**Product:** a driverless pallet truck for factories, carrying 1,500 kg close to the floor.

**Who and why**
- Mid-size factories that still pull pallets by hand between machines and store.
- We sell through dealers, who install and repair with hand tools. Worn wheels must be changed on site, and spares must fit without hand-fitting.

**Load**
- 1,500 kg, centred 600 mm from the fork heel and up to 100 mm to one side.
- Nine-leg pallets, 1,100 × 1,100 and 1,000 × 1,200 mm, no bottom boards. Entry is 100 mm high and clear from 80 to 350 mm either side of centre.
- Pallet feet at least 80 mm off the floor, within 5 s.
- 200,000 full lifts in 10,000 hours.

**Where it runs**
- Indoors, on concrete with steps and dips to 10 mm and short 3 % ramps.
- At most 1,050 mm wide, 1,900 long and 2,300 high; turns within a 1,750 mm outer radius.
- At most 450 kg with battery, so that truck and load stay under 2 t on goods lifts.
- Stock and people move daily; only what stands above 1.8 m stays put to navigate by.

**Performance**
- 1.2 m/s laden on the level.
- 48 V; an eight-hour shift, with charging that needs no person.

**Safety**
- ISO 3691-4, with people on every side.
- Brake to ISO 6292: at least 9.3 % of laden weight, also without power.
- One person can lower and move a dead truck with simple tools.

**Business**
- 300 a year, middle price: cost matters, but not more than uptime.
- We are a sheet-metal and machining shop. No moulds or casting tools that 300 trucks a year cannot repay.

**Design reasoning**

**1. Turn the brief into forces**

The load and about 110 kg of rising frame and linkage weigh 1,610 × 9.81 = 15.8 kN. The laden truck is 1,890 kg, or 18.5 kN. About 11 kN of that rests under the forks, 5.5 kN a side. With the load 100 mm aside, the load's 10 kN share there shifts on a 430 mm track: 5.5 + 10 × 100/430 ≈ 8 kN on one fork. A dip under the other can bring this near the full 11 kN, and I size rollers and linkage for that.

**2. Carry the load on wheels under the forks**

A counterbalanced truck needs 1,500 × 600/300 = 3,000 kg of weight, 300 mm behind its front wheels. That breaks the 450 kg limit, so the forks get rollers.

Two fixed drive wheels steered by speed difference also lose. They would turn about their own axle and scrub the fixed rollers sideways, and there is no room for swivelling wheels inside a fork. One steered drive wheel in the body's middle, with a castor each side, can turn about the roller line.

**3. Fit a fork into 100 mm**

Each fork is a folded S355 channel, 170 wide, 65 high and 4.76 thick. Lowered, its top is at 85 mm, 15 under the pallet deck. The forks span 130 to 300 mm from centre, 50 mm inside the openings.

One roller a fork would carry up to 11 kN, about 1,120 kg. Two 80 × 70 rollers on a bogie take up to 560 kg each. A 450 kg roller would do only on a flat floor, so these have a harder tread and are rated for 600.

At the heel I estimate 870 N m a fork with the load centred. With the forks up, the push rod of the lift thrusts with 5.5 × 88/27 = 18 kN, 19 mm below the channel's neutral axis, and the channel pulls back: another 340 N m, and 18,000/1,380 = 13 MPa. Its lower edge sees 1,210,000 × 49/529,000 + 13 = 125 MPa. Gussets and ribs carry this into the back plate.

**4. Lift both ends from one cylinder**

An electric ball screw could lift this load, but needs a holding brake and its own hand release. A 40 mm cylinder needs 15,800/1,257 mm² = 126 bar before friction; the relief valve is set at 170. A check valve holds the load and a hand knob lowers it. At 2.3 l/min the 120 mm lift takes 4 s.

Levers and upper links, 180 mm between pins, keep the frame upright. Each lever pushes a rod that swings the roller arm down. As the pallet leaves the floor, the rod carries up to 11 × 140/33 = 47 kN (23 kN centred on a flat floor). A 30 mm rod, 936 mm between pins, buckles at 94 kN. Its M16 ends see 47,000/157 = 300 MPa, about where C45 yields, and its pins bend with 23,500 × 14/778 = 420 MPa. Rod and pins are therefore 42CrMo4, tempered to yield at 750. Opposite threads at its ends level the forks on the truck.

A 60.3 × 8 tube joins the upper links so that both sides rise together.

**5. Keep the drive wheel gripping between two castors**

A rigid wheel would hang in a dip. The drive plate slides on four posts, 12 mm each way, under four springs of 390 N.

Springs and the unit's weight give about 2 kN. At a friction of 0.4 that is 0.8 kN of grip, well under the brake's force. Springs strong enough for the brake would lift an empty truck off its castors. So two 16/10 mm cylinders on the lift's oil pull the plate down: 2 × 122 mm² × 12.6 MPa = 3.1 kN more when laden, about 5 kN in all.

**6. Drive, brake and steer on one axis**

- **Traction:** rolling at 2 % needs 370 N, or 33 N m at the 180 mm wheel. A 3.18 N m motor through 20:1 gives 57 N m at 90 % efficiency, and 1.41 m/s at 3,000 rpm. A laden 3 % ramp needs 83 N m, within the 170 N m peak but only briefly. At that peak the 8:1 gearbox gives 170/2.5 = 68 N m of its rated 75.
- **Brake:** spring-applied, 10 N m, with 8.2 as its least and 12 as its most. The least gives 8.2 × 20/0.09 = 1,820 N, 9.8 % of laden weight; an 8 N m brake would leave no room for scatter. The most puts 12 × 8 = 96 N m on the gearbox, above its rated 75, so I buy it with 100 allowed in an emergency stop.
- **Steering:** turning a 65 mm tread on the spot takes about 0.7 × 5,000 × 0.065/4 = 57 N m, with the friction taken high. A 0.64 N m motor through 200:1 gives 109. A hexagon on its rear shaft end lets a person steer a dead truck. A crossed roller bearing carries the unit, and a pin in a groove stops it at ±95°.

**7. See over the stock and behind the forks**

The navigation scanner's window begins at 2,025 mm, on a folded mast. Two corner scanners look to the front and sides. A third looks back under the raised forks, or through a slot in the back plate when they are down. A safety edge covers the bumper's front and sides.

**8. Let leads twist and rise**

The motor's leads are clamped close to the steering axis, above the brake, and only slack loops beyond bend. The frame's leads cross to the chassis in an arch whose ends are level at half lift. Most fixed leads lie in ducts. The cylinder's hose has a burst valve.

**9. Shape parts for 300 a year**

*Making*
- Chassis, forks and mast: cut and folded steel, MAG-welded. The skirt is one sheet with rolled corners, screwed on.
- Fork-frame, upper-link and arm pivots: reamed in line after welding. In the same clamping, the eyes of the upper links are faced to 24.4 mm wide and 430 apart, and the arms to 127 outside. The levers' eyes are faced to 24.4 too. No reamer reaches the chassis pivots, so those lugs are reamed first and welded on jig bars, with 0.2 mm extra bore.
- Legs, turntable and hub of the drive: machined aluminium. Each leg has one round dowel hole and one slot, so any leg fits any turntable.
- Pins, push rods and gears: 42CrMo4, turned or hobbed.
- Shell: flat ABS with two hot bends. Console hood: vacuum formed, its sides drawn in for release.
- Bought: motors, gearboxes, brake, bearings, wheels, castors, hydraulics, a 48 V 46 Ah lithium iron phosphate battery of 25 kg, sensors and controls.

*Assembly and service*
1. Weld and coat the frames; press in bushes.
2. Build arms, rods and levers into the fork frame.
3. Fit the power pack; pin the levers to the chassis; add cylinder, castors and pressure cylinders.
4. Lower the bench-built drive unit onto loose posts, then tighten them so that they line up. Add springs and upper links.
5. Fit charging contacts, battery, electrical plate and harness.
6. Fit mast, skirt, shell and console.

The left drive leg unscrews from below, so the wheel comes off in the truck. Behind a two-screw hatch are the lowering knob and a handle that frees the brake. With the console panel off, held by four screws, a 10 mm socket on a 600 mm bar reaches the steering motor's shaft end, once the brake's slack release cable is pushed aside; the bar is to come with the truck, and isn't in the model yet.

**10. Check against the brief**

Scanners at the rear corners and stronger forks are not yet in the model that follows; they hold up its release.

- 1,500 kg at 600 mm, 100 mm aside: to be tested. On a flat floor the pieces worked out above carry it, the rollers with 47 % to spare. With the load spread over 1,200 mm, the fuller fork bends most 311 mm from its heel: 8 × 657 − 10.8 × 889²/2,400 = 1,700 N m, and 26 × 17 = 440 N m from the push rod. That makes 2,140,000 × 49/529,000 + 19 = 217 MPa, of the 355 at which S355 yields.
- Pallets: met; 15 mm above the forks, 50 mm at each side.
- Feet 80 mm clear in 5 s: met, 105 mm in 4 s.
- 200,000 lifts: to be tested. The heel welds decide it, and their fatigue has to be worked out first. So has the life of wheels, bearings and gears over the 10,000 hours.
- Size: met, 936 of 1,050 wide over the side stop button, 1,716 of 1,900 long, 2,048 of 2,300 high.
- Turning radius: met, 1,500 mm forks up and about 1,550 down, of 1,750.
- Mass: to be weighed; 390 kg estimated.
- 1.2 m/s: met, 1.41.
- 10 mm dips: met at the drive wheel, which has 12 mm of travel each way. Missed at the forks: with the load aside, a dip under one may put most of the 11 kN on the other. Its two rollers, rated for 11.8, and its linkage carry that. But with 10.8 kN of the load on that fork, its heel sees up to 11 × 968 − 10.8 × 600 = 4,170 N m, and 36 × 19 = 680 N m more from the push rod's thrust. With the 26 MPa of that thrust's pull this makes 4,850,000 × 49/529,000 + 26 = 475 MPa, and S355 yields at 355. The forks bend and so share some of this; how much, and how much deeper or thicker they must be, has to be worked out.
- 10 mm steps: to be tested. Laden, the two leading load rollers need 5.5 × 26.5/30 = 4.9 kN to start up one, and the motor pushes with 170/0.09 = 1.9 kN at most. The truck must cross with momentum, and cannot start against a step. Stopped at one, the controller backs it off for a run; the speed this needs and the knocks on the rollers are to be tested.
- 3 % ramps: met for short ones only, with 83 N m of the 170 N m peak. That is above the motor's lasting 57, so the longest ramp it can climb without overheating has to be worked out.
- Eight hours at 48 V: to be tested. 2.2 kWh allows 276 W on average; steady laden driving takes more, so the controller sends the truck to top up whenever it waits.
- Charging without a person: open. The truck has its side contacts; a docking charger to fit them must be chosen and tried before release.
- Landmarks above 1.8 m: met, the scanner's window begins at 2,025 mm.
- Brake: to be tested. A truck at the 450 kg limit weighs 19.1 kN laden, and needs at least 0.093 × 19,100 × 0.09/20 = 8.0 N m; the brake's least is 8.2, or 9.5 %. That takes a friction of 0.36 at the one driven wheel, so an oily floor lengthens the stop. At its most, 2,670 N, the brake locks the wheel wherever the friction is below 0.53. The scanners' fields are set to the stop measured on an oily floor.
- ISO 3691-4: missed. With forks down, much of the floor beside the left fork and a corner by the right fork's heel are unseen. The truck may then only enter or leave a pallet, straight, at 0.3 m/s and for 2 m. A scanner at each rear corner must watch these places. The castors leave it no room inside, so it must hang behind the rear wall; a pallet leaves 65 mm there for its 76, so the forks must move back by about 20. The linkage for this, the scanners' guards and their inputs have to be worked out.
- Recovery by one person: lowering is met, by the knob. Moving is to be tested: the handle frees the brake, and the bar turns the steering motor, 200/4 = 50 turns for a quarter turn of the wheel. Without it the truck would roll only the way its drive wheel points. The push that the truck takes, with its motor turning along, is to be measured.
- Wheel changes and interchangeable spares: to be tried with dealers. Parts interchange. Side play at the lift's pivots is set with shims, once for each frame. Levers, links and arms are faced to set widths, and the two links on their tube also to a set spacing, so that a frame's shims stay right for every spare; this costs a cut on each.
- No costly tooling: met; one vacuum-forming tool and simple forms for the hot bends.
- Middle price: not costed; parts and shop hours must be priced before release.

design.py (build123d, millimetres) builds the pieces and their assembly, and ends with product, the parts list, where each made piece names the folder of its shop programs. Its other words: bodies: what moves as one, the first standing still; joins: how the copies of a body hold; joints: a tree, each at 0 in the pose drawn; stops: copies that meet at the end of a range; loops: pins that close a linkage; couples: gears, screws, belts and cables; rolls: how it runs on the floor; springs: their two ends; cables: drawn only; order: each copy with the way it comes from, and how far; show: about six seconds of the product at work; along: threaded on before the wire is fixed; carries: the load of its use; yearly: how many are made in a year; spec: the ratings, loads, sizes and flows of such a product; drives: what moves each axis; tools: tool points with their payload; unit: two parts of one bought reducer or screw. Part 1 of 6:

FILE: design.py
"""Driverless low-lift pallet truck, 1500 kg, drawn with its forks up. It travels body first, toward -y."""

import math
from functools import cache
from itertools import cycle

from build123d import *


# ---- Stock and standards
T2, T3, T5, T6, T10, T13, T16, T25 = 1.9, 3.04, 4.76, 6.35, 9.53, 12.7, 15.88, 25.4  # steel sheet and plate
R3, R6, FORK_BEND = 4, 10, 9  # inside bend radii
PITCH = {3: 0.5, 4: 0.7, 5: 0.8, 6: 1, 8: 1.25, 10: 1.5, 12: 1.75, 16: 2}  # metric coarse threads
CLEAR = {3: 3.4, 4: 4.5, 5: 5.5, 6: 6.6, 8: 9, 10: 11, 16: 17}  # clearance holes
CLINCH = {4: (5.4, 7.9), 5: (6.4, 8.7)}  # self-clinching nuts: hole, body
COUNTERBORE, LEAD_IN = {6: 11, 8: 14}, 0.5
CLIP_WALL, CLIP_LEGS, CLIP_REACH = 2.3, 1.8, 8.5  # P-clips: band and lining, both legs, from the lead to the screw
SIDES = (-1, 1)

# ---- Body
HALF_W, BODY_R = 450, 250
BODY_D = 415
BASE_Z, SLOT_Z, BAND_Z, SHELL_Z, SEAM_Z = 70, 110, 276, 320, 990  # base plate, scanner slot, light band, shell, console
SHELL_T, LENS_T, WINDOW_T, SEAM = 4, 4, 3, 1
INSIDE_X = HALF_W - SHELL_T  # shell and skirt lie on this line
SLOT_X, SLOT_Y = 155, 300
STRIP_X, STRIP_Y, STRIP_LAP = 180, 290, 10
STRIP_H = SHELL_Z - SEAM - BAND_Z
STRIP_Z = BAND_Z + STRIP_H / 2
BASE_R, BUMPER_T, BUMPER_Z, BUMPER_H = 150, 16, 25, 42
SKIRT_SCREWS = [(355, 150), (355, 290)]  # y, z
SHELL_SCREWS = [(385, 360), (385, 660), (385, 940)]  # y, z
CHARGER_Y, CHARGER_Z, CHARGER_H, CHARGER_HOLES = 335, 535, 126, 106
CHARGER_BOSS, CHARGE_LEAD_D, CHARGE_PITCH, CHARGE_CLIP_Z = (28, 22), 8, 13, 570  # its two leads, and their clips inside the wall's flange
HATCH_ANGLE, HATCH_Y, HATCH_Z = 10, 360, (370, 700)  # on the right side: how far it reaches into the round corner, its rear edge, its ends
HATCH_SCREWS = [(330, HATCH_Z[0] + 20), (330, HATCH_Z[1] - 20)]

# ---- Console
HOOD_T, HOOD_EDGE, HOOD_DRAFT = 3, 12, 7
SHOULDER_Z, SHOULDER_SLOPE = 1042, 15
DESK_Y, DESK_Z, DESK_HALF, DESK_R, DESK_SLOPE, HOOD_Z = 36, 1077, 406, 150, 17.5, 1166
DESK_L = (HOOD_Z - DESK_Z) / math.sin(math.radians(DESK_SLOPE))
CREST_Y = DESK_Y + DESK_L * math.cos(math.radians(DESK_SLOPE))
DESK = Location((0, DESK_Y, DESK_Z), (DESK_SLOPE, 0, 0))  # x across, y up the slope
PANEL_RIM = 8
OPENING_HALF, OPENING_FROM, OPENING_TO, OPENING_R, PANEL_HOLE = 305, 30, 262, 40, 6.5
STRAP_X, STRAP_W, STRAP_Y = 345, 40, (165, 310)
PANEL_SCREWS = [(s * STRAP_X, v) for s in SIDES for v in (165, 255)]
DISPLAY_AT, DISPLAY_SIZE, DISPLAY_CUT, SCREEN_SIZE = (0, 165), (218, 180), (186, 146), (170, 122)
DISPLAY_SCREWS = [(a * 101, b * 81) for a in SIDES for b in SIDES]
HANDLE_X, HANDLE_V, HANDLE_L, HANDLE_H, HANDLE_D = 184, 92, 96, 40, 12
POWER_AT, MODE_AT, START_AT, STOP_AT = (-272, 125), (-226, 105), (226, 105), (272, 105)
SIDE_STOP_Y, SIDE_STOP_Z = 345, 1014  # the pendant's socket lies opposite, on the right side
SIDE_RISE = SHOULDER_Z + (CREST_Y - 4) * math.tan(math.radians(SHOULDER_SLOPE)) - SEAM_Z
SIDE_BRACKET_W, SIDE_BRACKET_FOOT, SIDE_BRACKET_TOP, SIDE_BRACKET_BEND = 50, 45, SIDE_STOP_Z + 24, 6
BUTTON_HOLE = 22.5  # IEC 60947-5-1 panel hole

# ---- Mast and head
MAST_W, MAST_Y, MAST_TOP = 190, 325, 1920
MAST_D, MAST_LIP = 81, 26
MAST_MID = MAST_Y + MAST_D / 2
NOTCH_Z, NOTCH_LOW, NOTCH_HIGH = 1855, 41, 57
ALARM_Z, ALARM_SCREWS = 1594, [(a * 27.5, b * 40) for a in SIDES for b in SIDES]
GROMMET_Z, GROMMET_D, SPARE_GROMMET_Z = 1705, 20, 1195
LAMP_Z, LAMP_D, LAMP_FOOT, LAMP_SKIRT = 1785, 68, 21, 8
AERIAL_Z, AERIAL_OUT, AERIAL_L = 1310, 45, 175
SPOT_Y, SPOT_Z, SPOT_TILT, SPOT_HALF, SPOT_SCREW_X = 268, 1805, 18, 44, 24
BRACKET_SCREWS = [(s * SPOT_SCREW_X, SPOT_Z) for s in SIDES]
HEAD_HALF, HEAD_Y, HEAD_BEVEL, HEAD_LOW, HEAD_BROW, HEAD_TOP = 109, 230, 36, 1835, 1914, 2000
HEAD_SCREWS = [(s * 66, 1886) for s in SIDES]
HEAD_CAMERA_Z, LIDAR_Y = 1962, 280
LIDAR_SCREWS = [(a * 20, b * 20) for a in SIDES for b in SIDES]
CAMERA_SIZE, CAMERA_SCREW_X, PLUG_HOLE = (72, 38, 26), 25, 16
COVER_SCREWS = [(s * (MAST_W / 2 - 17), z) for s in SIDES for z in (1200, 1550, 1900)]
FOOT_SCREWS = [(s * 113, y) for s in SIDES for y in (318, 356, 394)]

# ---- Chassis
WALL_Y, FLANGE_Y, BEAM_H = BODY_D - T6, 295, 70
DECK_Z, SHELF_TOP = 130, 985
DECK_TOP, SHELF_Z = DECK_Z + T10, SHELF_TOP - T6
POST_X, POST_W, POST_WALL, POST_TOP = 135, 30, 2, 345
CASTOR_X, CASTOR_Y, CASTOR_D, CASTOR_TRAIL = 340, 290, 100, 35
CASTOR_W, CASTOR_PLATE, CASTOR_HOLES = 55, (110, 140, 7), [(a * 40, b * 52.5) for a in SIDES for b in SIDES]
RIB_X, RIB_Y, RIB_H = 174, (45, 395), 50  # inner face, ends and depth of the ribs under the deck
SCANNERS, SCANNER_D, SCANNER_EAR = [(-305, 100), (305, 100), (-95, 365)], 64, 48  # the third looks back: under the raised forks, and over the lowered ones
SCAN_Z, SCAN_SLOT = 95, (244, 20)  # the scanners' plane, and the slot in the back plate that stands in it with the forks down
SCANNER_SCREWS = [(x + s * SCANNER_EAR, y) for x, y in SCANNERS for s in SIDES]
BATTERY_X, BATTERY_SIZE, BATTERY_RIM, CLAMP_X = -337, (170, 250, 416), 20, 50
TRAY_L, TRAY_Y = 85, (WALL_Y - 10, WALL_Y - 155)
BATTERY_Z = DECK_TOP + T3
RIM_Z = BATTERY_Z + BATTERY_SIZE[2] + BATTERY_RIM
CLAMP_SCREW_Z = RIM_Z + 26
PACK_X, PACK_Z, PACK_SCREWS = 362, 410, [(15, s * 20) for s in SIDES]  # their heads lie beside the fork frame
FAN_AT, FAN_HOLES = (-250, 1050), [(a * 35.75, b * 35.75) for a in SIDES for b in SIDES]
PALLET_CAMERA_Z, LOOP_X, LOOP_Z = 900, (-155, 155, 118), 300  # the last two: where the fork frame's leads pass the wall
FRAME_LEAD_X, FRAME_CLIP_Z = (-175, 175, 98), 365  # where they are held on the frame
ISOLATOR_AT, ISOLATOR_D, MAIN_FUSE_AT = (-398, 700), 78, (-300, 655)  # x, z on the rear wall
RELEASE_AT, RELEASE_W, RELEASE_STUD = (394, 255, 660), 40, 25  # the handle behind the hatch that frees the brake
RISER_X, RISER_Z, RISER_SIZE = 137, (335, 630), (50, 25)  # trunking up the rear wall
TRUNK_X, TRUNK_Y, TRUNK_SIZE = 175, (125, 375), (16, 25)  # trunking along the deck
STRIP_SOCKET, SOCKET_FOOT = (STRIP_X + 5, 28), 15
BUMPER_LEAD = (80, 30, 47)
PACK_PORTS, HOSE_HOLE = [(-38, s * 18) for s in SIDES], 22  # y, z on the pump block's left face
PACK_BRANCH = (-80, 0)  # a second port of the lift line, for the pressure cylinders
CROSS_HOSE_D, CROSS_HOSE_Y, HOSE_CLIP_X = 8, 52, 50
PACK_Y, PACK_HALF, PACK_FLANGE = -57, 32, 8
PACK_TIES = [(s * 43, PACK_Y + s * 43) for s in SIDES]

# ---- Electrical plate: x across, y up
ELEC_Z, ELEC_X, ELEC_Y, ELEC_GAP = 825, (-365, 415), (-134, 150), 12
ELEC = Location(Plane((0, WALL_Y - ELEC_GAP - T5, ELEC_Z), (1, 0, 0), (0, -1, 0)))
ELEC_POSTS = [(x, y) for x in (-355, 20, 405) for y in (-124, 140)]
UNITS = {  # place, length, width, height
    "main": ((-305, -90), 46, 56, 62), "precharge": ((-220, -90), 46, 56, 40), "traction": ((-85, -85), 150, 96, 46), "steering": ((101, -95), 120, 76, 36),
    "converter": ((248, -97), 120, 72, 32), "pump": ((358, -90), 46, 56, 62), "controller": ((260, 100), 160, 100, 50)}
FUSES = ("converter fuse", "steering fuse", "pump fuse")
UNITS |= {name: ((-305, 45 + 36 * k), 72, 30, 30) for k, name in enumerate(FUSES)}
UNIT_EAR, UNIT_FOOT, TERMINAL_H, STUD_IN = 7, 3, 22, 10
UNIT_SCREWS = [(x + s * (length / 2 + UNIT_EAR), y) for (x, y), length, _, _ in UNITS.values() for s in SIDES]
MAIN_FUSE_SCREWS = [(MAIN_FUSE_AT[0] + s * (UNITS[FUSES[0]][1] / 2 + UNIT_EAR), MAIN_FUSE_AT[1]) for s in SIDES]
LEDGE_X, LEDGE_Y, LEDGE_D, LEDGE_CLIP = (-112, 137), -144, 70, 60  # the flange under the drives, where the moving leads are clamped
LEDGE_LEADS = {"traction": (-100, 9), "encoder": (-73, 6), "brake": (-47, 4), "home": (63, 4), "steering encoder": (87, 6), "steering": (113, 7)}  # x, diameter
DUCT_AT, DUCT_SIZE, DUCT_WALL, DUCT_PITCH, DUCT_SLOT = (80, 5), (650, 40, 100), 1.5, 15, 10
DUCT_SCREWS = [(DUCT_AT[0] + 280 * k, DUCT_AT[1]) for k in (-1, 0, 1)]
BOARD_AT, BOARD_SIZE, BOARD_T, BOARD_GAP = (92, 90), (130, 90), 1.6, 10
BOARD_HOLES = [(a * 60, b * 40) for a in SIDES for b in SIDES]
BOARD_PLUGS = {"supply": (-55, 13), "bus": (-55, -13)} | {name: (28 * (k % 4) - 42, 36 if k < 4 else -36) for k, name in enumerate(
    ("fan", "alarm", "spotlight", "lamps", "strips", "start lamp", "valve", "pump"))}
RAIL_AT, RAIL_L, RAIL_SCREW_X = (-134, 90), 240, 113
MODULES = {"safety": (-46, 120, 7), "switch": (38, 45, 2), "wireless": (84, 45, 2)}  # place along the rail, width, columns of sockets
MODULE_H, SOCKET_PITCH, SOCKET_DEPTH = 70, (17, 17), 10

# ---- Drive unit
DRIVE_Y, WHEEL_D, WHEEL_W, AXLE_D = 190, 180, 65, 25
AXLE_Z = WHEEL_D / 2
MODULE, BACKLASH, GEAR_W = 2, 0.1, 22
COLLAR_D, IDLER_BORE, PINION_BORE, STEER_BORE = 33, 31, 20, 14
PINION_HUB, STEER_HUB = (34, 14), (30, 11)  # diameter, length
WHEEL_TEETH, IDLER_TEETH, PINION_TEETH, RING_TEETH, STEER_TEETH = 55, 33, 22, 130, 26
TRACTION_RATIO, STEERING_RATIO = 8, 40  # the two bought gearboxes
IDLER_UP = MODULE * (WHEEL_TEETH + IDLER_TEETH) / 2
PINION_UP = IDLER_UP + MODULE * (IDLER_TEETH + PINION_TEETH) / 2
STEER_X = MODULE * (RING_TEETH + STEER_TEETH) / 2
LEG_X, LEG_R, LEG_WALL, CASE_T = 45, 70, 19, 50  # inner faces of both legs, and their sizes
GEAR_X = LEG_X + LEG_WALL + 1
B6205, B6204, B6003 = (25, 52, 15, 33.6), (20, 47, 14, 28.6), (17, 35, 10, 22.8)  # bore, outside, width, inner ring's outside
AXLE_SEAT, ROLLER_SEAT, IDLER_SEAT = (size[1] - 0.01 for size in (B6205, B6204, B6003))  # M7
TABLE_Z, TABLE_T, TABLE_HOLE = 280, 16, 108
LEG_H = TABLE_Z - AXLE_Z
SLEW_BORE, SLEW_OD, SLEW_H, SLEW_RACE, SLEW_IN, SLEW_OUT, SLEW_N = 115, 240, 28, 178, 139, 217, 12  # RU178, inner ring tapped
RING_PHASE = 180 / SLEW_N
SLEW_Z, RING_SEAT, RING_SINK = TABLE_Z + TABLE_T, SLEW_OD + 0.1, 9
RING_Z, RING_T, RING_LIP, RING_BORE, HUB_H = SLEW_Z + SLEW_H, 16, 3, 194, 19
PLATE_Z = RING_Z + HUB_H
PLATE_TOP = PLATE_Z + T16
LEG_SCREWS = [(LEG_X + CASE_T / 2 + a * 13, b * 50) for a in SIDES for b in SIDES]
NECK_R, EAR_HALF, EAR_H = 40, 92, 22  # the left leg
EAR_SCREWS = [(-LEG_X - LEG_WALL / 2, s * y) for s in SIDES for y in (56, 71)]
DOWEL_D, DOWEL_L, DOWEL_GRIP = 6, 28, 0.03  # two for each leg keep the axle's bearings in line; they are tight in the turntable
DOWEL_SLOT, CASE_DOWEL_DEPTH = (DOWEL_D + 1, DOWEL_D + 0.04), DOWEL_L / 2 + 4  # length and width of the slot for each leg's rear dowel
CASE_DOWELS, EAR_DOWELS = [(LEG_X + CASE_T / 2, s * 62) for s in SIDES], [(-LEG_X - LEG_WALL / 2, s * 84) for s in SIDES]
LEG_SINK, AXLE_HOLE, PINION_HOLE, PILOT_DEPTH, GEARBOX_SINK, CASE_TAP, LEG_TAP = 9, 45, 38, 5, 12, 14, 26
RETAINER_D, RETAINER_BORE, RETAINER_CIRCLE, RETAINER_TAP = 82, 46, 66, 13  # it shuts the right bearing in, which so takes the wheel's side force both ways
GEARBOX_W, GEARBOX_PILOT, GEARBOX_NECK = 90, 60, 127
GEARBOX_SCREWS = [(a * 37, PINION_UP + b * 28) for a in SIDES for b in SIDES]
CASE_SCREWS = [(s * 60, v) for s in SIDES for v in (50, 120)] + [(0, 180), (0, -64.5)]
TRACTION_MOTOR, STEERING_MOTOR = (80, 90, 5, 19, 135), (60, 70, 4, 14, 80)  # frame, screw circle, screw, shaft, length
ENCODER_L, TAIL_T = 28, 8  # a motor's encoder housing, and the flange behind it that takes the brake
BRAKE_D, BRAKE_L, BRAKE_CIRCLE, BRAKE_FLANGE, BRAKE_DISC, BRAKE_HUB = 103, 49.8, 90, 7, 7, (30, 20)
BRAKE_Z = TRACTION_MOTOR[4] + ENCODER_L + TAIL_T
BRAKE_LEVER_END, BRAKE_LEVER_Z, SHEATH_D = (29, -75), 29, 6  # where the release cable lifts the brake's lever
LEAD_HALF, LEAD_CLIP_Z, LEAD_LOOP_R = 48, 120, 75  # the bracket on the brake that clamps all that turns with the steering, and the loops beyond it
STEERED_LEADS = {name: (x, LEDGE_LEADS[name][1]) for name, x in (("traction", -42), ("encoder", -17), ("brake", 6))} | {"release": (BRAKE_LEVER_END[0], SHEATH_D)}  # x, diameter
STEER_BOX_H, STEER_PILOT, STEER_CIRCLE, STEER_W = 82, 50, 70, 18
STEER_LOCK, STOP_D, STOP_L, GROOVE_W, GROOVE_DEPTH = 95, 10, 24, 11.1, 6  # a pin in the steering ring runs in a groove of the drive plate
STOP_AT_RING = (0, SLEW_OUT / 2)
GROOVE_HALF = STEER_LOCK - math.degrees((GROOVE_W - STOP_D) / SLEW_OUT)
STEER_PINION_Z = RING_Z - 1
GUIDES = [(a * 150, b * 105) for a in SIDES for b in SIDES]
SLEEVE_L, SLEEVE_D, SLEEVE_SPIGOT = 120, 36, 30
GUIDE_PLAY, GUIDE_FOOT, GUIDE_PILOT, SPOT_FACE = 0.15, 30, (20, 5), (32, 0.5)  # the last two: diameter, depth in the deck
GUIDE_Z = DECK_TOP - SPOT_FACE[1]
DROOP, BUMP = 12, 12  # the suspension's travel, for steps of 10
SPRING_OD, SPRING_WIRE, SPRING_COILS, SPRING_L, SPRING_FREE = 44, 5, 8, 90, 119  # 390 N each
CAP_T = 6
# Two small cylinders on the lift's oil pull the drive plate down, so the wheel's load rises with the payload: 2.2 kN empty, 5.1 kN laden
PULLERS, PULL_SIZE, PULL_BORE, PULL_ROD, PULL_PORT = [(s * 215, 0) for s in SIDES], (35, 60, 92), 16, 10, 70
PULL_SCREWS = [(a * 11, b * 20) for a in SIDES for b in SIDES]
PULL_TOP, PULL_THREAD = PLATE_TOP + 14 - DECK_TOP, 50  # the rod's end, from the deck
HOME_D, HOME_ANGLE = 16, -60  # the mark in the steering ring for straight ahead
HOME_AT = (SLEW_OUT / 2 * math.cos(math.radians(HOME_ANGLE)), SLEW_OUT / 2 * math.sin(math.radians(HOME_ANGLE)))

# ---- Lift linkage and forks
LIFT, FORK_TOP = 120, 205
FORK_X, FORK_W, FORK_H, FORK_L, HEEL_Y = 215, 170, 65, 1220, 480
FORK_LOW, TIP_Y = FORK_TOP - FORK_H, HEEL_Y + FORK_L
NOSE_L, NOSE_R, NOSE_H, NOSE_TAPER = 85, 65, 40, 110
BACK_Y, BACK_HALF, FRAME_TOP, FRAME_BAR_Z, GUSSET_TOP = HEEL_Y - T6, 345, 760, 560, 450
GUSSET_X, GUSSET_LOW = FORK_W / 2 - T5 - T10 / 2, FORK_LOW + 6  # against the inside of a fork's side, with land for a fillet below
TONGUE_L, TONGUE_H, TONGUE_TAPER, TONGUE_TIP, TONGUE_R = 150, 24, 120, 10, 8  # the part of a heel gusset that laps the fork's side
BEVEL_Z, BEVEL_ANGLE, ROOT_FACE = (FORK_TOP - 10, FORK_TOP + 35), 45, 1.5  # where frame ribs and heel gussets are welded right through
CAP_Y, CAP_TOP, GUARD_GAP = BODY_D + 27, FRAME_TOP + T10, 4
COVER_Y, COVER_SLOPE, COVER_L, LIP_T = CAP_Y + 2, 55, 40, 2  # the cover over the gap behind the frame, and its rubber lip
SLING_X, SLING_D, SLING_R = 260, 30, 32  # two eyes to lift or tow the truck by, close to its centre of gravity
TUBE_W, TUBE_WALL, TUBE_L, TUBE_Y, TUBE_Z = 12, 1.5, 1095, BACK_Y + 20, FORK_TOP - 21  # the way for the tip sensor's lead, inside each fork's inner side
TUBE_X = FORK_W / 2 - T5 - TUBE_W / 2
REAMER_ROOM, PIN_WAY, KEEPER_WAY = 24, 25, 10  # the last two: holes for the upper links' rear pins in the finger guards, and for their screws in the back plate
PIN_D, PIN_PLAY, BUSH_OD, BUSH_FLANGE, BUSH_L = 20, 0.06, 23, 1.5, 11.5
BOSS_R, LINK_R, LUG_GAP, PIN_L, CROSS_D, CROSS_L, KEEPER_D = 22, 20, 31, 56, 6, 30, 5
JIG_BORE, SEAM_OFF = PIN_D + 0.2, 45  # lugs that are reamed first and welded on a jig bar; their seams stay so far from the bore's centre
SHIM_D, PIVOT_SHIM, ARM_SHIM = 28, 1.5, 2  # chosen at assembly, from 0.5 to 2.5, to leave 0.3 to 1 of side play
EYE_D, EYE_W = 32, T25 - 1  # the eyes of levers and upper links are faced to one width, so a frame's shims suit every spare
CROSS_X = LUG_GAP / 2 + T13 / 2
LEVER_L, LEVER_CRANK, LEVER_LEAN, LINK_UP = 180, 50, -20, 400
LEVER_ANGLE = math.degrees(math.asin(LIFT / 2 / LEVER_L))
LEVER_B = (445, 220)  # y, z: the pin in the fork frame
LEVER_A = (LEVER_B[0] - LEVER_L * math.cos(math.radians(LEVER_ANGLE)), LEVER_B[1] - LIFT / 2)  # the pin in the chassis
LINK_A, LINK_B = (LEVER_A[0], LEVER_A[1] + LINK_UP), (LEVER_B[0], LEVER_B[1] + LINK_UP)
LEVER_C = (LEVER_B[0] + LEVER_CRANK * math.sin(math.radians(LEVER_ANGLE + LEVER_LEAN)), LEVER_B[1] - LEVER_CRANK * math.cos(math.radians(LEVER_ANGLE + LEVER_LEAN)))
TORSION_D, TORSION_WALL, TORSION_OFF, TORSION_ANGLE, EAR_R, VENT_D = 60.3, 8, 64, 70, 38, 40  # the tube that makes both sides lift as one, on the upper links' ears
TORSION_AT = (TORSION_OFF * math.cos(math.radians(TORSION_ANGLE)), TORSION_OFF * math.sin(math.radians(TORSION_ANGLE)))
TORSION_L = 2 * FORK_X - T25
ROLLER_D, ROLLER_W, ROLLER_CORE, BOGIE_HALF, BOGIE_W = 80, 70, 62, 45, 40
ROLLER_AXLE_D, ROLLER_AXLE_L, ROLLER_PIN_D, ROLLER_SPACER = B6204[0] - 0.02, 96, 4, (21, 26)  # the last: bore, outside
ARM_L, ARM_CRANK, ARM_LEAN, ARM_R, CRANK_R = 140, 34, -14, 17, 16
ARM_D = (1360, 149)  # the arm's pin in the fork
ARM_ANGLE = math.degrees(math.asin((ARM_D[1] - ROLLER_D / 2) / ARM_L))
ARM_E = (ARM_D[0] + ARM_L * math.cos(math.radians(ARM_ANGLE)), ROLLER_D / 2)
ARM_F = (ARM_D[0] + ARM_CRANK * math.sin(math.radians(ARM_ANGLE + ARM_LEAN)), ARM_D[1] + ARM_CRANK * math.cos(math.radians(ARM_ANGLE + ARM_LEAN)))
BRIDGE_W, BRIDGE_H, BRIDGE_R, BRIDGE_FROM, WELD_LAND, TRUNNION_D = 30, 45, 2, 19, 8.5, 18
BRIDGE_LOW = WELD_LAND - ARM_R
BRIDGE_TOP = BRIDGE_LOW + BRIDGE_H
BOGIE_X = ROLLER_W / 2 + ARM_SHIM + 0.2  # inner face of a bogie plate
ROLLER_PIN_X = BOGIE_X + T10 / 2
ARM_X, ARM_T = 51.3, 12.2  # inner face of an arm plate, and its thickness once the welded arm is milled to width
PAD_X = FORK_W / 2 - T5 - T13  # inner face of a pivot pad
ROD_SPAN = math.dist(LEVER_C, ARM_F)
ROD_ANGLE = math.degrees(math.atan2(ARM_F[1] - LEVER_C[1], ARM_F[0] - LEVER_C[0]))
ROD_D, ROD_THREAD, ROD_L = 30, 50, 845  # M16, left-hand at the lever and right-hand at the arm: a sixth of a turn sets the lowered fork by 3
ROD_FLATS, ROD_FLAT_L, ROD_FLAT_AT = 24, 22, -340
CLEVIS_L, CLEVIS_W, CLEVIS_H, CLEVIS_SLOT, SLOT_R = 75, 57, 30, 44, 8
RAM_Y, RAM_Z, RAM_CLOSED, RAM_SPARE, RAM_PORTS, RAM_PORT_X = 365, 175, 330, 10, (46, 224), 35
RAM_EYE, RAM_GAP, PISTON = 25, 26, (42, 74)  # the last: its two faces, from the foot's pin, with the cylinder shut
RAM_TOP = RAM_Z + RAM_CLOSED + RAM_SPARE + LIFT
CHEEK_TOP, BLOCK_SIZE, BLOCK_ALONG = 640, (25, 15), 120  # the lower stops, and their place along the upper links
LIMIT_LEAD, LIMIT_ALONG = 8, (65, 105)  # the link's edge trips each lift switch so much lift before the end, and so far along the link
LIMIT_ANGLE = math.asin((LIFT / 2 - LIMIT_LEAD) / LEVER_L)
LIMITS = [(LINK_A[0] + along * math.cos(LIMIT_ANGLE) - LINK_R * math.sin(LIMIT_ANGLE), LINK_A[1] + s * (along * math.sin(LIMIT_ANGLE) + LINK_R * math.cos(LIMIT_ANGLE))) for s, along in zip(SIDES, LIMIT_ALONG)]
SENSOR_D, SENSOR_L, PALLET_SENSOR_Z = 12, 50, FORK_TOP + 35  # M12 x 1 barrel

# ---- The pallet that it carries
PALLET_W, PALLET_DECK, PALLET_LEG, PALLET_CELL, PALLET_X = 1067, 42, 100, 117, 28  # 100 of entry, as on standard pallets

LOW = (Align.CENTER, Align.CENTER, Align.MIN)
CUT = Mode.SUBTRACT


# ---- Drawing helpers

def span(x0, x1, y0, y1, r=0, mode=Mode.ADD):
    """A rectangle between two x and two y, in the open sketch."""
    with Locations(((x0 + x1) / 2, (y0 + y1) / 2)):
        if r:
            RectangleRounded(abs(x1 - x0), abs(y1 - y0), r, mode=mode)
        else:
            Rectangle(abs(x1 - x0), abs(y1 - y0), mode=mode)


def holes(points, d):
    """Round holes in the open sketch."""
    with Locations(*points):
        Circle(d / 2, mode=CUT)


def block(x0, x1, y0, y1, z0, z1, mode=Mode.ADD):
    """A box between its faces, in the open part."""
    with Locations(((x0 + x1) / 2, (y0 + y1) / 2, (z0 + z1) / 2)):
        Box(abs(x1 - x0), abs(y1 - y0), abs(z1 - z0), mode=mode)


def rounds(d, start, end, points=((0, 0),), plane=Plane.XY, mode=Mode.ADD):
    """Cylinders square to a plane, from start to end, in the open part."""
    with Locations(*[plane.location * Pos(u, v, (start + end) / 2) for u, v in points]):
        Cylinder(d / 2, abs(end - start), mode=mode)


def outline(points, radii=0):
    """A polygon with a radius at each corner."""
    radii = radii if isinstance(radii, list) else [radii] * len(points)
    with BuildSketch() as sketch:
        with BuildLine():
            Polyline(*points, close=True)
        make_face()
        for point, r in zip(points, radii):
            if r:
                fillet(sketch.vertices().sort_by_distance((*point, 0))[0], r)
    return sketch.sketch


def lobes(*circles):
    """The outline of a band laid round circles (x, y, r), taken anticlockwise."""
    runs = []
    for (x0, y0, r0), (x1, y1, r1) in zip(circles, circles[1:] + circles[:1]):
        a = math.atan2(y1 - y0, x1 - x0) - math.acos((r0 - r1) / math.hypot(x1 - x0, y1 - y0))
        runs.append((Vector(x0 + r0 * math.cos(a), y0 + r0 * math.sin(a)), Vector(x1 + r1 * math.cos(a), y1 + r1 * math.sin(a))))
    with BuildSketch() as sketch:
        with BuildLine():
            for (a, b), (c, _) in zip(runs, runs[1:] + runs[:1]):
                Line(a, b)
                TangentArc(b, c, tangent=b - a)
        make_face()
    return sketch.sketch


def bent(points, t, r):
    """The section of a bent sheet: the points run along one face, the metal lies to their left, r is the inside radius."""
    near = [Vector(*p) for p in points]
    ways = [(b - a).normalized() for a, b in zip(near, near[1:])]
    left = [Vector(-w.Y, w.X) for w in ways]
    far = [p + (a + b) * (t / (1 + a.dot(b))) for p, a, b in zip(near, left[:1] + left, left + left[-1:])]
    inward = [a.cross(b).Z > 0 for a, b in zip(ways, ways[1:])]
    radii = [0, *[r + t * k for k in inward], 0, 0, *[r + t * (not k) for k in inward[::-1]], 0]
    return outline([(p.X, p.Y) for p in near + far[::-1]], radii)


def plan(half, front, r, back):
    """The body seen from above: round at the front, square at the back."""
    return outline([(-half, back), (-half, front), (half, front), (half, back)], [0, r, r, 0])


def wrap(half, front, r, t, back):
    """A sheet whose outer face follows such a plan."""
    return bent([(-half, back), (-half, front), (half, front), (half, back)], t, r - t)


def turned(*corners):
    """A half section, (radius, z), ready to be revolved about z."""
    with BuildSketch(Plane.XZ) as sketch:
        Polygon(*corners, align=None)
    return sketch.sketch


def seat(d, mouth, end, points=((0, 0),), through=True):
    """Fitted bores along z in the open part, with a lead-in at each open end."""
    r, step = d / 2, math.copysign(LEAD_IN, end - mouth)
    far = [(r, end - step), (r + LEAD_IN, end)] if through else [(r, end)]
    bore = Solid.revolve(turned((0, mouth), (r + LEAD_IN, mouth), (r, mouth + step), *far, (0, end)).face(), 360, Axis.Z)
    with Locations(*points):
        add(bore, mode=CUT)


def teeth(count):
    """The outline of an involute spur gear, 20 degrees, with one tooth on +x."""
    pitch, angle = MODULE * count / 2, math.radians(20)
    base, tip, root = pitch * math.cos(angle), pitch + MODULE, pitch - 1.25 * MODULE

    def flank(r, side, turn):
        roll = math.acos(min(base / r, 1))
        a = turn + side * ((math.pi * MODULE / 2 - BACKLASH) / (2 * pitch) + math.tan(angle) - angle - math.tan(roll) + roll)
        return r * math.cos(a), r * math.sin(a)

    start, edges = max(base, root), []
    for k in range(count):
        turn, after = 2 * math.pi * k / count, 2 * math.pi * (k + 1) / count
        for side in SIDES:
            edges.append(Edge.make_three_point_arc(*[flank(r, side, turn) for r in (start, (start + tip) / 2, tip)]))
            if start > root:
                edges.append(Edge.make_line(flank(root, side, turn), flank(start, side, turn)))
        edges += [Edge.make_line(flank(tip, -1, turn), flank(tip, 1, turn)), Edge.make_line(flank(root, 1, turn), flank(root, -1, after))]
    return Face(Wire(edges))


def circle_of(d, count, first=0):
    """Points on a bolt circle."""
    return [(d / 2 * math.cos(math.radians(first + k * 360 / count)), d / 2 * math.sin(math.radians(first + k * 360 / count))) for k in range(count)]


def moved(points, by):
    return [(u + by[0], v + by[1]) for u, v in points]


FRONT = Plane.XZ  # sketches seen from the front: x, z; its normal is -y
SIDE = Plane.YZ  # sketches seen from the right: y, z; its normal is +x


def keeper_holes(t, *pivots):
    """Tapped holes from the front edge of the open lug into its pins' bores."""
    for y, z in pivots:
        rounds(KEEPER_D, y - BOSS_R, y, [(z, t / 2)], SIDE, CUT)


# ---- Chassis weldment

def make_deck():
    half = INSIDE_X - T6
    with BuildPart() as deck:
        with BuildSketch() as flat:
            add(plan(half, HALF_W - half, BODY_R - HALF_W + half, WALL_Y))
            chamfer(flat.vertices().group_by(Axis.Y)[-1], R6 + 2)
            for s in SIDES:
                span(s * POST_X - POST_W / 2, s * POST_X + POST_W / 2, 0, SHELL_T + POST_W, mode=CUT)
                span(s * FORK_X - LUG_GAP / 2, s * FORK_X + LUG_GAP / 2, LEVER_A[0] - BOSS_R - 5, BODY_D, mode=CUT)
                span(s * FORK_X - LUG_GAP / 2 - T13 - 1, s * FORK_X + LUG_GAP / 2 + T13 + 1, LEVER_A[0] - BOSS_R - 5, LEVER_A[0] + SEAM_OFF, 3, CUT)  # no seam under the cheeks' bores
                span(s * FORK_X - CLEVIS_W / 2 - 5, s * FORK_X + CLEVIS_W / 2 + 5, WALL_Y - 8, BODY_D, mode=CUT)
                holes(moved(CASTOR_HOLES, (s * CASTOR_X, CASTOR_Y)), 10)
                holes([(s * (STRIP_SOCKET[0] + SOCKET_FOOT), STRIP_SOCKET[1]), (s * HOSE_CLIP_X, CROSS_HOSE_Y - CROSS_HOSE_D / 2 - CLIP_REACH)], 5)
            holes(SCANNERS, SCANNER_D + 2)
            holes(SCANNER_SCREWS, 5)
            holes([screw for x, y in PULLERS for screw in moved(PULL_SCREWS, (x, DRIVE_Y + y))], 6)
            holes([(0, DRIVE_Y)], 260)  # the drive unit turns in here
            span(-130, 0, DRIVE_Y - 84, DRIVE_Y + 84, 12, CUT)  # room to draw the wheel off its axle
            holes(moved(GUIDES, (0, DRIVE_Y)), GUIDE_PILOT[0])
            holes([BUMPER_LEAD[:2]], GROMMET_D)
        extrude(amount=T10)
        rounds(SPOT_FACE[0], T10 - SPOT_FACE[1], T10, moved(GUIDES, (0, DRIVE_Y)), mode=CUT)
    return deck.part


def make_deck_rib():
    """It keeps the deck flat under the guide posts and the pressure cylinders."""
    front, back = RIB_Y
    with BuildPart() as rib:
        extrude(outline([(front, 0), (front, -10), (front + 80, -RIB_H), (back - 40, -RIB_H), (back, -10), (back, 0)], [0, 0, 20, 20, 0, 0]), T10, (0, 0, 1))
    return rib.part


def make_rear_wall():
    shoulder = HOOD_Z - 46
    with BuildPart() as wall:
        with BuildSketch(Plane.XY.offset(BASE_Z)):
            add(bent([(INSIDE_X, FLANGE_Y), (INSIDE_X, BODY_D), (-INSIDE_X, BODY_D), (-INSIDE_X, FLANGE_Y)], T6, R6))
        extrude(amount=SHELF_Z - BASE_Z)
        with BuildSketch(FRONT.offset(-BODY_D)):  # the gable closes the console from behind
            half, top = INSIDE_X - R6 - T6 - 1, HOOD_Z - HOOD_T - 2
            Polygon((-half, SHELF_Z), (half, SHELF_Z), (half, shoulder), (DESK_HALF - 10, top), (10 - DESK_HALF, top), (-half, shoulder), align=None)
        extrude(amount=T6)
        with BuildSketch(FRONT.offset(-BODY_D)):
            for s in SIDES:
                span(s * FORK_X - CLEVIS_W / 2 - 5, s * FORK_X + CLEVIS_W / 2 + 5, BASE_Z - 10, DECK_TOP + 50, 5)
                for a, b in ((LEVER_A, LEVER_B), (LINK_A, LINK_B)):
                    span(s * FORK_X - LUG_GAP / 2, s * FORK_X + LUG_GAP / 2, max(a[1] - LIFT / 2 - BOSS_R - 5, DECK_Z), b[1] + BOSS_R + 5, 3)
            span(-RAM_GAP / 2 - T13 - 5, RAM_GAP / 2 + T13 + 5, FRAME_BAR_Z - LIFT + 10, RAM_TOP + 45, 5)  # for the ram's head
            span(-FORK_X, FORK_X, BASE_Z - 10, DECK_Z - 10)  # the rear scanner looks out here
            with Locations(ISOLATOR_AT):
                Circle(BUTTON_HOLE / 2)
            with Locations((-FAN_AT[0], FAN_AT[1])), GridLocations(0, 14, 1, 6):
                SlotOverall(110, 7)  # air inlet
            with Locations(FAN_AT), GridLocations(0, 13, 1, 5):
                SlotOverall(58, 6.5)  # fan outlet
            with Locations((0, PALLET_CAMERA_Z)):
                Circle(PLUG_HOLE / 2)
            with Locations(*[(x, LOOP_Z) for x in LOOP_X]):
                Circle(GROMMET_D / 2)
        extrude(amount=T6, mode=CUT)
        for d, points in (
                (6, moved(ELEC_POSTS, (0, ELEC_Z))),
                (5, [(BATTERY_X + s * CLAMP_X, CLAMP_SCREW_Z) for s in SIDES]),
                (4, moved(FAN_HOLES, FAN_AT) + MAIN_FUSE_SCREWS),
                (CLEAR[4], [(s * CAMERA_SCREW_X, PALLET_CAMERA_Z) for s in SIDES]),
                (CLEAR[8], moved(PACK_SCREWS, (PACK_X, PACK_Z)))):
            rounds(d, -BODY_D, -WALL_Y, points, FRONT, CUT)
        rounds(5, -HALF_W, HALF_W, SKIRT_SCREWS + SHELL_SCREWS, SIDE, CUT)
        rounds(5, 0, HALF_W, HATCH_SCREWS, SIDE, CUT)
        rounds(5, -HALF_W, 0, [(CHARGER_Y, CHARGER_Z + s * CHARGER_HOLES / 2) for s in SIDES], SIDE, CUT)
        rounds(5, -HALF_W, 0, [(CHARGER_Y + s * ((CHARGE_PITCH + CHARGE_LEAD_D) / 2 + CLIP_REACH), CHARGE_CLIP_Z) for s in SIDES], SIDE, CUT)
        with BuildSketch(SIDE.offset(-INSIDE_X)):  # open to the front, so the charging block slides in with its leads on
            width, height = CHARGER_BOSS
            span(FLANGE_Y - 10, CHARGER_Y + width / 2 + 1, CHARGER_Z - height / 2 - 1, CHARGER_Z + height / 2 + 1, 4)
        extrude(amount=T6, mode=CUT)
    return wall.part


def make_finger_guard():
    """It laps the fork frame's side over the whole lift."""
    back, top = CAP_Y + 24, CAP_TOP + 60
    with BuildPart() as guard:
        extrude(outline([(BODY_D, BASE_Z), (back, BASE_Z), (back, top), (BODY_D, top)], [0, 20, 20, 0]), T3, (0, 0, 1))
        rounds(PIN_WAY, 0, T3, [LINK_B], mode=CUT)
    return guard.part


def make_base_plate():
    with BuildPart() as plate:
        with BuildSketch():
            add(plan(INSIDE_X, 0, BASE_R, BODY_D))
            room = [(430, BODY_D + 10), (430, 195), (240, 195), (170, 52)]
            add(outline(room + [(-x, y) for x, y in room[::-1]], [0, 30, 30, 30, 30, 30, 30, 0]), mode=CUT)
            holes([BUMPER_LEAD[:2]], GROMMET_D)
        extrude(amount=T5)
    return plate.part


def make_bumper_rail():
    with BuildPart() as rail:
        with BuildSketch():
            add(wrap(INSIDE_X, 0, BASE_R, T3, BODY_D))
        extrude(amount=BASE_Z - T5 - BUMPER_Z - 2)
        rounds(8, -10, 10, [(BUMPER_LEAD[0], BUMPER_LEAD[2] - BUMPER_Z - 2)], FRONT, CUT)
    return rail.part


def square_tube(width, wall, length):
    with BuildPart() as tube:
        with BuildSketch():
            RectangleRounded(width, width, 2 * wall)
            RectangleRounded(width - 2 * wall, width - 2 * wall, wall, mode=CUT)
        extrude(amount=length)
    return tube.part


def make_front_post():
    return square_tube(POST_W, POST_WALL, POST_TOP - BASE_Z)


def make_camera_bar():
    with BuildPart() as bar:
        with BuildSketch():
            RectangleRounded(2 * POST_X + 10, 40, 3)
            holes([(s * CAMERA_SCREW_X, 0) for s in SIDES], CLEAR[4])
            holes([(0, 0)], PLUG_HOLE)
        extrude(amount=T3)
    return bar.part


def make_cheek():
    """The torsion tube swings over its saddle."""
    y, z = LINK_A
    front, web, horn, saddle = y - BOSS_R, 345, 356, z + 10
    with BuildPart() as cheek:
        with BuildSketch():
            add(outline([(front, DECK_TOP), (WALL_Y, DECK_TOP), (WALL_Y, CHEEK_TOP), (horn, CHEEK_TOP), (horn, saddle), (y + 30, saddle), (y + 14, z + BOSS_R), (front, z + BOSS_R), (front, z - BOSS_R),
                         (web, z - 100), (web, LEVER_A[1] + 100), (front, LEVER_A[1] + BOSS_R)], [10, 0, 0, 15, 35, 20, 15, 15, 15, 30, 30, 15]))
            holes([LEVER_A, LINK_A], JIG_BORE)
            holes(moved(PACK_PORTS, (WALL_Y, PACK_Z)), HOSE_HOLE)
            holes(LIMITS, SENSOR_D)
        extrude(amount=T13)
        keeper_holes(T13, LEVER_A, LINK_A)
    return cheek.part


def make_stop_block():
    with BuildPart() as stop:
        with BuildSketch():
            Rectangle(*BLOCK_SIZE)
        extrude(amount=LUG_GAP / 2, both=True)
    return stop.part


def make_ram_foot():
    front = RAM_Y - BOSS_R
    with BuildPart() as lug:
        with BuildSketch():
            add(outline([(front, DECK_TOP), (WALL_Y, DECK_TOP), (WALL_Y, RAM_Z + 110), (WALL_Y - 12, RAM_Z + 110), (WALL_Y - 12, RAM_Z + 20), (front, RAM_Z + 20)], [0, 0, 0, 0, 5, 10]))
            holes([(RAM_Y, RAM_Z)], JIG_BORE)
        extrude(amount=T13)
        keeper_holes(T13, (RAM_Y, RAM_Z))
    return lug.part


def make_shelf():
    with BuildPart() as shelf:
        with BuildSketch():
            add(plan(INSIDE_X, SHELL_T, BODY_R - SHELL_T, WALL_Y))
            span(-305, 305, 85, 265, 50, CUT)
            span(-70, 70, MAST_Y + 12, MAST_Y + MAST_D - 12, 15, CUT)  # the mast's cables
            for s in SIDES:
                span(s * 165, s * 300, 305, 380, 20, CUT)
            holes(FOOT_SCREWS, 6)
        extrude(amount=T6)
    return shelf.part


def make_mast_beam():
    """It stiffens the shelf in front of the mast."""
    half = INSIDE_X - T6
    with BuildPart() as beam:
        extrude(outline([(-half, 0), (half, 0), (half, BEAM_H), (-half, BEAM_H)], [0, 0, 20, 20]), T6, (0, 0, 1))
    return beam.part


def under_desk(y):
    """The height of the console's inner face."""
    slope = math.radians(DESK_SLOPE)
    return DESK_Z + (y - DESK_Y) * math.tan(slope) - HOOD_T / math.cos(slope)


def make_console_strap():
    front, back = STRAP_Y
    with BuildPart() as strap:
        with BuildSketch(SIDE):
            add(bent([(back, SHELF_TOP), (back, under_desk(back)), (front, under_desk(front)), (front, SHELF_TOP)], T3, R3))
        extrude(amount=STRAP_W / 2, both=True)
        rounds(CLINCH[5][0], -10, 0, [(0, v) for x, v in PANEL_SCREWS if x > 0], Plane(DESK), CUT)
    return strap.part


def hood_side(z, wall=0):
    """How far out the console's side stands at a height; with a wall, its inner face."""
    return HALF_W - wall - HOOD_DRAFT * (z - SEAM_Z) / SIDE_RISE


HOOD_SIDE = Plane((hood_side(SIDE_STOP_Z), 0, SIDE_STOP_Z), (-HOOD_DRAFT, 0, SIDE_RISE), (SIDE_RISE, 0, HOOD_DRAFT))


def make_side_bracket():
    """It backs the console's side: the ring nut of the stop button, or of the pendant's socket, clamps the hood to it."""
    heel = hood_side(SHELF_TOP, HOOD_T)
    with BuildPart() as bracket:
        with BuildSketch(FRONT):
            add(bent([(heel - SIDE_BRACKET_FOOT, SHELF_TOP), (heel, SHELF_TOP), (hood_side(SIDE_BRACKET_TOP, HOOD_T), SIDE_BRACKET_TOP)], T3, SIDE_BRACKET_BEND))
        extrude(amount=SIDE_BRACKET_W / 2, both=True)
        rounds(BUTTON_HOLE + 2, -10, 0, plane=HOOD_SIDE, mode=CUT)
    return bracket.part


def make_release_bracket():
    """It stands on the wall's right flange, and holds the brake's release handle behind the hatch."""
    x, y, z = RELEASE_AT
    with BuildPart() as bracket:
        with BuildSketch(Plane.XY.offset(z)):
            add(bent([(x, y - 20), (x, FLANGE_Y + 8), (INSIDE_X - T6, FLANGE_Y + 8)], T3, R3))
        extrude(amount=RELEASE_W / 2, both=True)
        fillet(bracket.edges().filter_by(Axis.X).group_by(Axis.Y)[0], 10)
        rounds(10.5, x - T3, x, [(y, z)], SIDE, CUT)
    return bracket.part


def make_battery_tray():
    half = BATTERY_SIZE[0] / 2 + 0.5 + T3
    with BuildPart() as tray:
        with BuildSketch(FRONT):
            add(bent([(-half, 40), (-half, 0), (half, 0), (half, 40)], T3, R3))
        extrude(amount=TRAY_L)
    return tray.part


def make_battery_clamp():
    hook = -BATTERY_RIM - 0.3
    with BuildPart() as clamp:
        with BuildSketch(SIDE):
            add(bent([(hook, 2 - BATTERY_RIM), (hook, 0), (0, 0), (0, 38)], T3, R3))
        extrude(amount=20, both=True)
        rounds(CLEAR[5], 0, T3, [(0, CLAMP_SCREW_Z - RIM_Z)], FRONT, CUT)
    return clamp.part


def ledge_clip(name):
    """The screw of a lead's clip on the electrical plate's flange: x, and its distance from the plate."""
    x, d = LEDGE_LEADS[name]
    return x + d / 2 + CLIP_REACH, LEDGE_CLIP


def make_electrical_plate():
    with BuildPart() as plate:
        with BuildSketch():
            span(*ELEC_X, *ELEC_Y, 6)
            holes(ELEC_POSTS, CLEAR[6])
            holes(UNIT_SCREWS + DUCT_SCREWS + [(RAIL_AT[0] + s * RAIL_SCREW_X, RAIL_AT[1]) for s in SIDES], 4)
            holes(moved(BOARD_HOLES, BOARD_AT), 3)
            holes([(0, PALLET_CAMERA_Z - ELEC_Z)], GROMMET_D)
        extrude(amount=-T5)
        with BuildSketch(SIDE.offset(LEDGE_X[0])):
            add(bent([(ELEC_Y[0], 0), (LEDGE_Y, 0), (LEDGE_Y, LEDGE_D)], T5, FORK_BEND))
        extrude(amount=LEDGE_X[1] - LEDGE_X[0])
        rounds(5, -LEDGE_Y, T5 - LEDGE_Y, [ledge_clip(name) for name in LEDGE_LEADS], FRONT, CUT)
    return plate.part


def make_output_board():
    with BuildPart() as board:
        with BuildSketch():
            Rectangle(*BOARD_SIZE)
            holes(BOARD_HOLES, 3.2)
        extrude(amount=BOARD_T)
    return board.part


# ---- Covers

def make_skirt():
    with BuildPart() as skirt:
        with BuildSketch(Plane.XY.offset(BASE_Z)):
            add(wrap(INSIDE_X + T2, SHELL_T - T2, BODY_R - SHELL_T + T2, T2, BODY_D))
        extrude(amount=SHELL_Z - SEAM - BASE_Z)
        for s in SIDES:
            block(s * SLOT_X, s * HALF_W, 0, SLOT_Y, BASE_Z, SLOT_Z, CUT)  # the corner scanners look out here
            block(s * (STRIP_X + STRIP_LAP), s * HALF_W, 0, STRIP_Y - STRIP_LAP, BAND_Z + STRIP_LAP, BAND_Z + STRIP_H - STRIP_LAP, CUT)
        block(-40, 40, 0, 10, BAND_Z + STRIP_LAP, BAND_Z + STRIP_H - STRIP_LAP, CUT)  # for the obstacle camera
        rounds(CLEAR[5], -HALF_W, HALF_W, SKIRT_SCREWS, SIDE, CUT)
    return skirt.part

def corner_band(out, t, height):
    """A band round one front corner, whose outer face stands so far outside the line of the covers."""
    with BuildPart() as band:
        with BuildSketch():
            add(bent([(STRIP_X, SHELL_T - out), (INSIDE_X + out, SHELL_T - out), (INSIDE_X + out, STRIP_Y)], t, BODY_R - SHELL_T + out - t))
        extrude(amount=height / 2, both=True)
    return band.part


def make_diffuser():
    return corner_band(T2 + LENS_T, LENS_T, STRIP_H)


def make_window():
    with BuildPart() as window:
        with BuildSketch():
            RectangleRounded(2 * STRIP_X - SEAM, STRIP_H - 2, 2)
        extrude(amount=WINDOW_T)
    return window.part


def hatch_room(gap=0):
    """The hatch's outline, or one so much larger, as a solid. Its front edge stands square on the shell's round corner."""
    angle, back = math.radians(HATCH_ANGLE) + gap / BODY_R, HATCH_Y + gap
    front = [(HALF_W - BODY_R + r * math.cos(angle), BODY_R - r * math.sin(angle)) for r in (BODY_R - 20, BODY_R + 20)]
    with BuildPart() as room:
        with BuildSketch(Plane.XY.offset(HATCH_Z[0] - gap)):
            Polygon(*front, (HALF_W + 20, back), (HALF_W - 20, back), align=None)
        extrude(amount=HATCH_Z[1] - HATCH_Z[0] + 2 * gap)
    return room.part


def make_hatch():
    """It lies flush in the shell, on the wall's flange. Behind it are the lowering valve's knob and the brake's release handle."""
    with BuildPart() as hatch:
        with BuildSketch(Plane.XY.offset(SHELL_Z)):
            add(wrap(HALF_W, 0, BODY_R, SHELL_T, BODY_D))
        extrude(amount=SEAM_Z - SHELL_Z)
        add(hatch_room(), mode=Mode.INTERSECT)
        rounds(6.5, 0, HALF_W, HATCH_SCREWS, SIDE, CUT)
    return hatch.part


def make_shell():
    with BuildPart() as shell:
        with BuildSketch(Plane.XY.offset(SHELL_Z)):
            add(wrap(HALF_W, 0, BODY_R, SHELL_T, BODY_D))
        extrude(amount=SEAM_Z - SEAM - SHELL_Z)
        add(hatch_room(SEAM), mode=CUT)
        rounds(6.5, -HALF_W, HALF_W, SHELL_SCREWS, SIDE, CUT)
        with BuildSketch(SIDE.offset(-HALF_W)):  # open to the rear, so the shell slides off past the charging block
            span(CHARGER_Y - 31, BODY_D + 10, CHARGER_Z - CHARGER_H / 2 - 1, CHARGER_Z + CHARGER_H / 2 + 1, 5)
        extrude(amount=SHELL_T, mode=CUT)
    return shell.part


def hood_ring(half, front, r, z, slope):
    """A plan outline lifted onto a plane that rises from its front edge."""
    column = Solid.extrude(plan(half, front, r, BODY_D).face().moved(Pos(0, 0, SHELL_Z)), (0, 0, MAST_TOP))
    stump = column.split(Plane((0, front, z), (1, 0, 0), Vector(0, 0, 1).rotate(Axis.X, slope)), Keep.BOTTOM)
    return max(stump.faces(), key=lambda f: f.normal_at().Z).outer_wire()


@cache
def hood_body(wall=0, back=BODY_D):
    """The console as one solid, or, with a wall, the room inside it."""
    rings = [hood_ring(HALF_W - wall, wall, BODY_R - wall, SEAM_Z, 0),
             hood_ring(HALF_W - HOOD_DRAFT - wall, 4 + wall, BODY_R - 5 - wall, SHOULDER_Z - 0.2 * wall, SHOULDER_SLOPE),
             hood_ring(DESK_HALF - 0.4 * wall, DESK_Y + 0.4 * wall, DESK_R + 0.4 * wall, DESK_Z - 0.92 * wall, DESK_SLOPE)]
    crest = CREST_Y + 0.15 * wall
    nose = Solid.make_loft(rings, ruled=True).split(Plane((0, crest, 0), z_dir=(0, 1, 0)), Keep.BOTTOM)
    body = (nose + Solid.extrude(nose.faces().sort_by(Axis.Y)[-1], (0, back - crest, 0))).solid()
    creases = [e for e in body.edges() if e.bounding_box().min.Z > SEAM_Z + 1 and e.center().Y < back - 1 and abs(e.center().Y - crest) > 1
               and abs(e.position_at(1).Z - e.position_at(0).Z) < 0.35 * e.length]
    return body.fillet(HOOD_EDGE - wall, creases)


def mast_notch():
    with BuildSketch() as sketch:
        span(-MAST_W / 2 - 1.5, MAST_W / 2 + 1.5, MAST_Y - 1.5, BODY_D + 20, 7)
    return sketch.sketch


def make_console_hood():
    with BuildPart() as hood:
        add(hood_body())
        add(hood_body(HOOD_T), mode=CUT)
        with BuildSketch(Plane(DESK)):
            span(-OPENING_HALF, OPENING_HALF, OPENING_FROM, OPENING_TO, OPENING_R)
            with Locations(*PANEL_SCREWS):
                Circle(PANEL_HOLE / 2)
        extrude(amount=2 * HOOD_T, both=True, mode=CUT)
        with BuildSketch(Plane.XY.offset(HOOD_Z)):
            add(mast_notch())
        extrude(amount=2 * HOOD_T, both=True, mode=CUT)
        for s in SIDES:
            rounds(BUTTON_HOLE, s * HALF_W, s * DESK_HALF, [(SIDE_STOP_Y, SIDE_STOP_Z)], SIDE, CUT)
    return hood.part


def make_console_panel():
    with BuildPart() as panel:
        with BuildSketch():
            half = DESK_HALF - PANEL_RIM
            add(outline([(-half, DESK_L - 2), (-half, PANEL_RIM), (half, PANEL_RIM), (half, DESK_L - 2)], [6, DESK_R - 4, DESK_R - 4, 6]))
            with Locations(DISPLAY_AT):
                RectangleRounded(*DISPLAY_CUT, 2, mode=CUT)
            holes(moved(DISPLAY_SCREWS, DISPLAY_AT), CLEAR[4])
            holes([POWER_AT, MODE_AT, START_AT, STOP_AT], BUTTON_HOLE)
            holes(PANEL_SCREWS + [(a * HANDLE_X, HANDLE_V + b * HANDLE_L / 2) for a in SIDES for b in SIDES], CLEAR[5])
        extrude(amount=T2)
    return panel.part


# ---- Mast and head

def notch():
    """The window under the head."""
    return outline([(-NOTCH_LOW, NOTCH_Z), (NOTCH_LOW, NOTCH_Z), (NOTCH_HIGH, MAST_TOP), (-NOTCH_HIGH, MAST_TOP)], [5, 5, 0, 0])
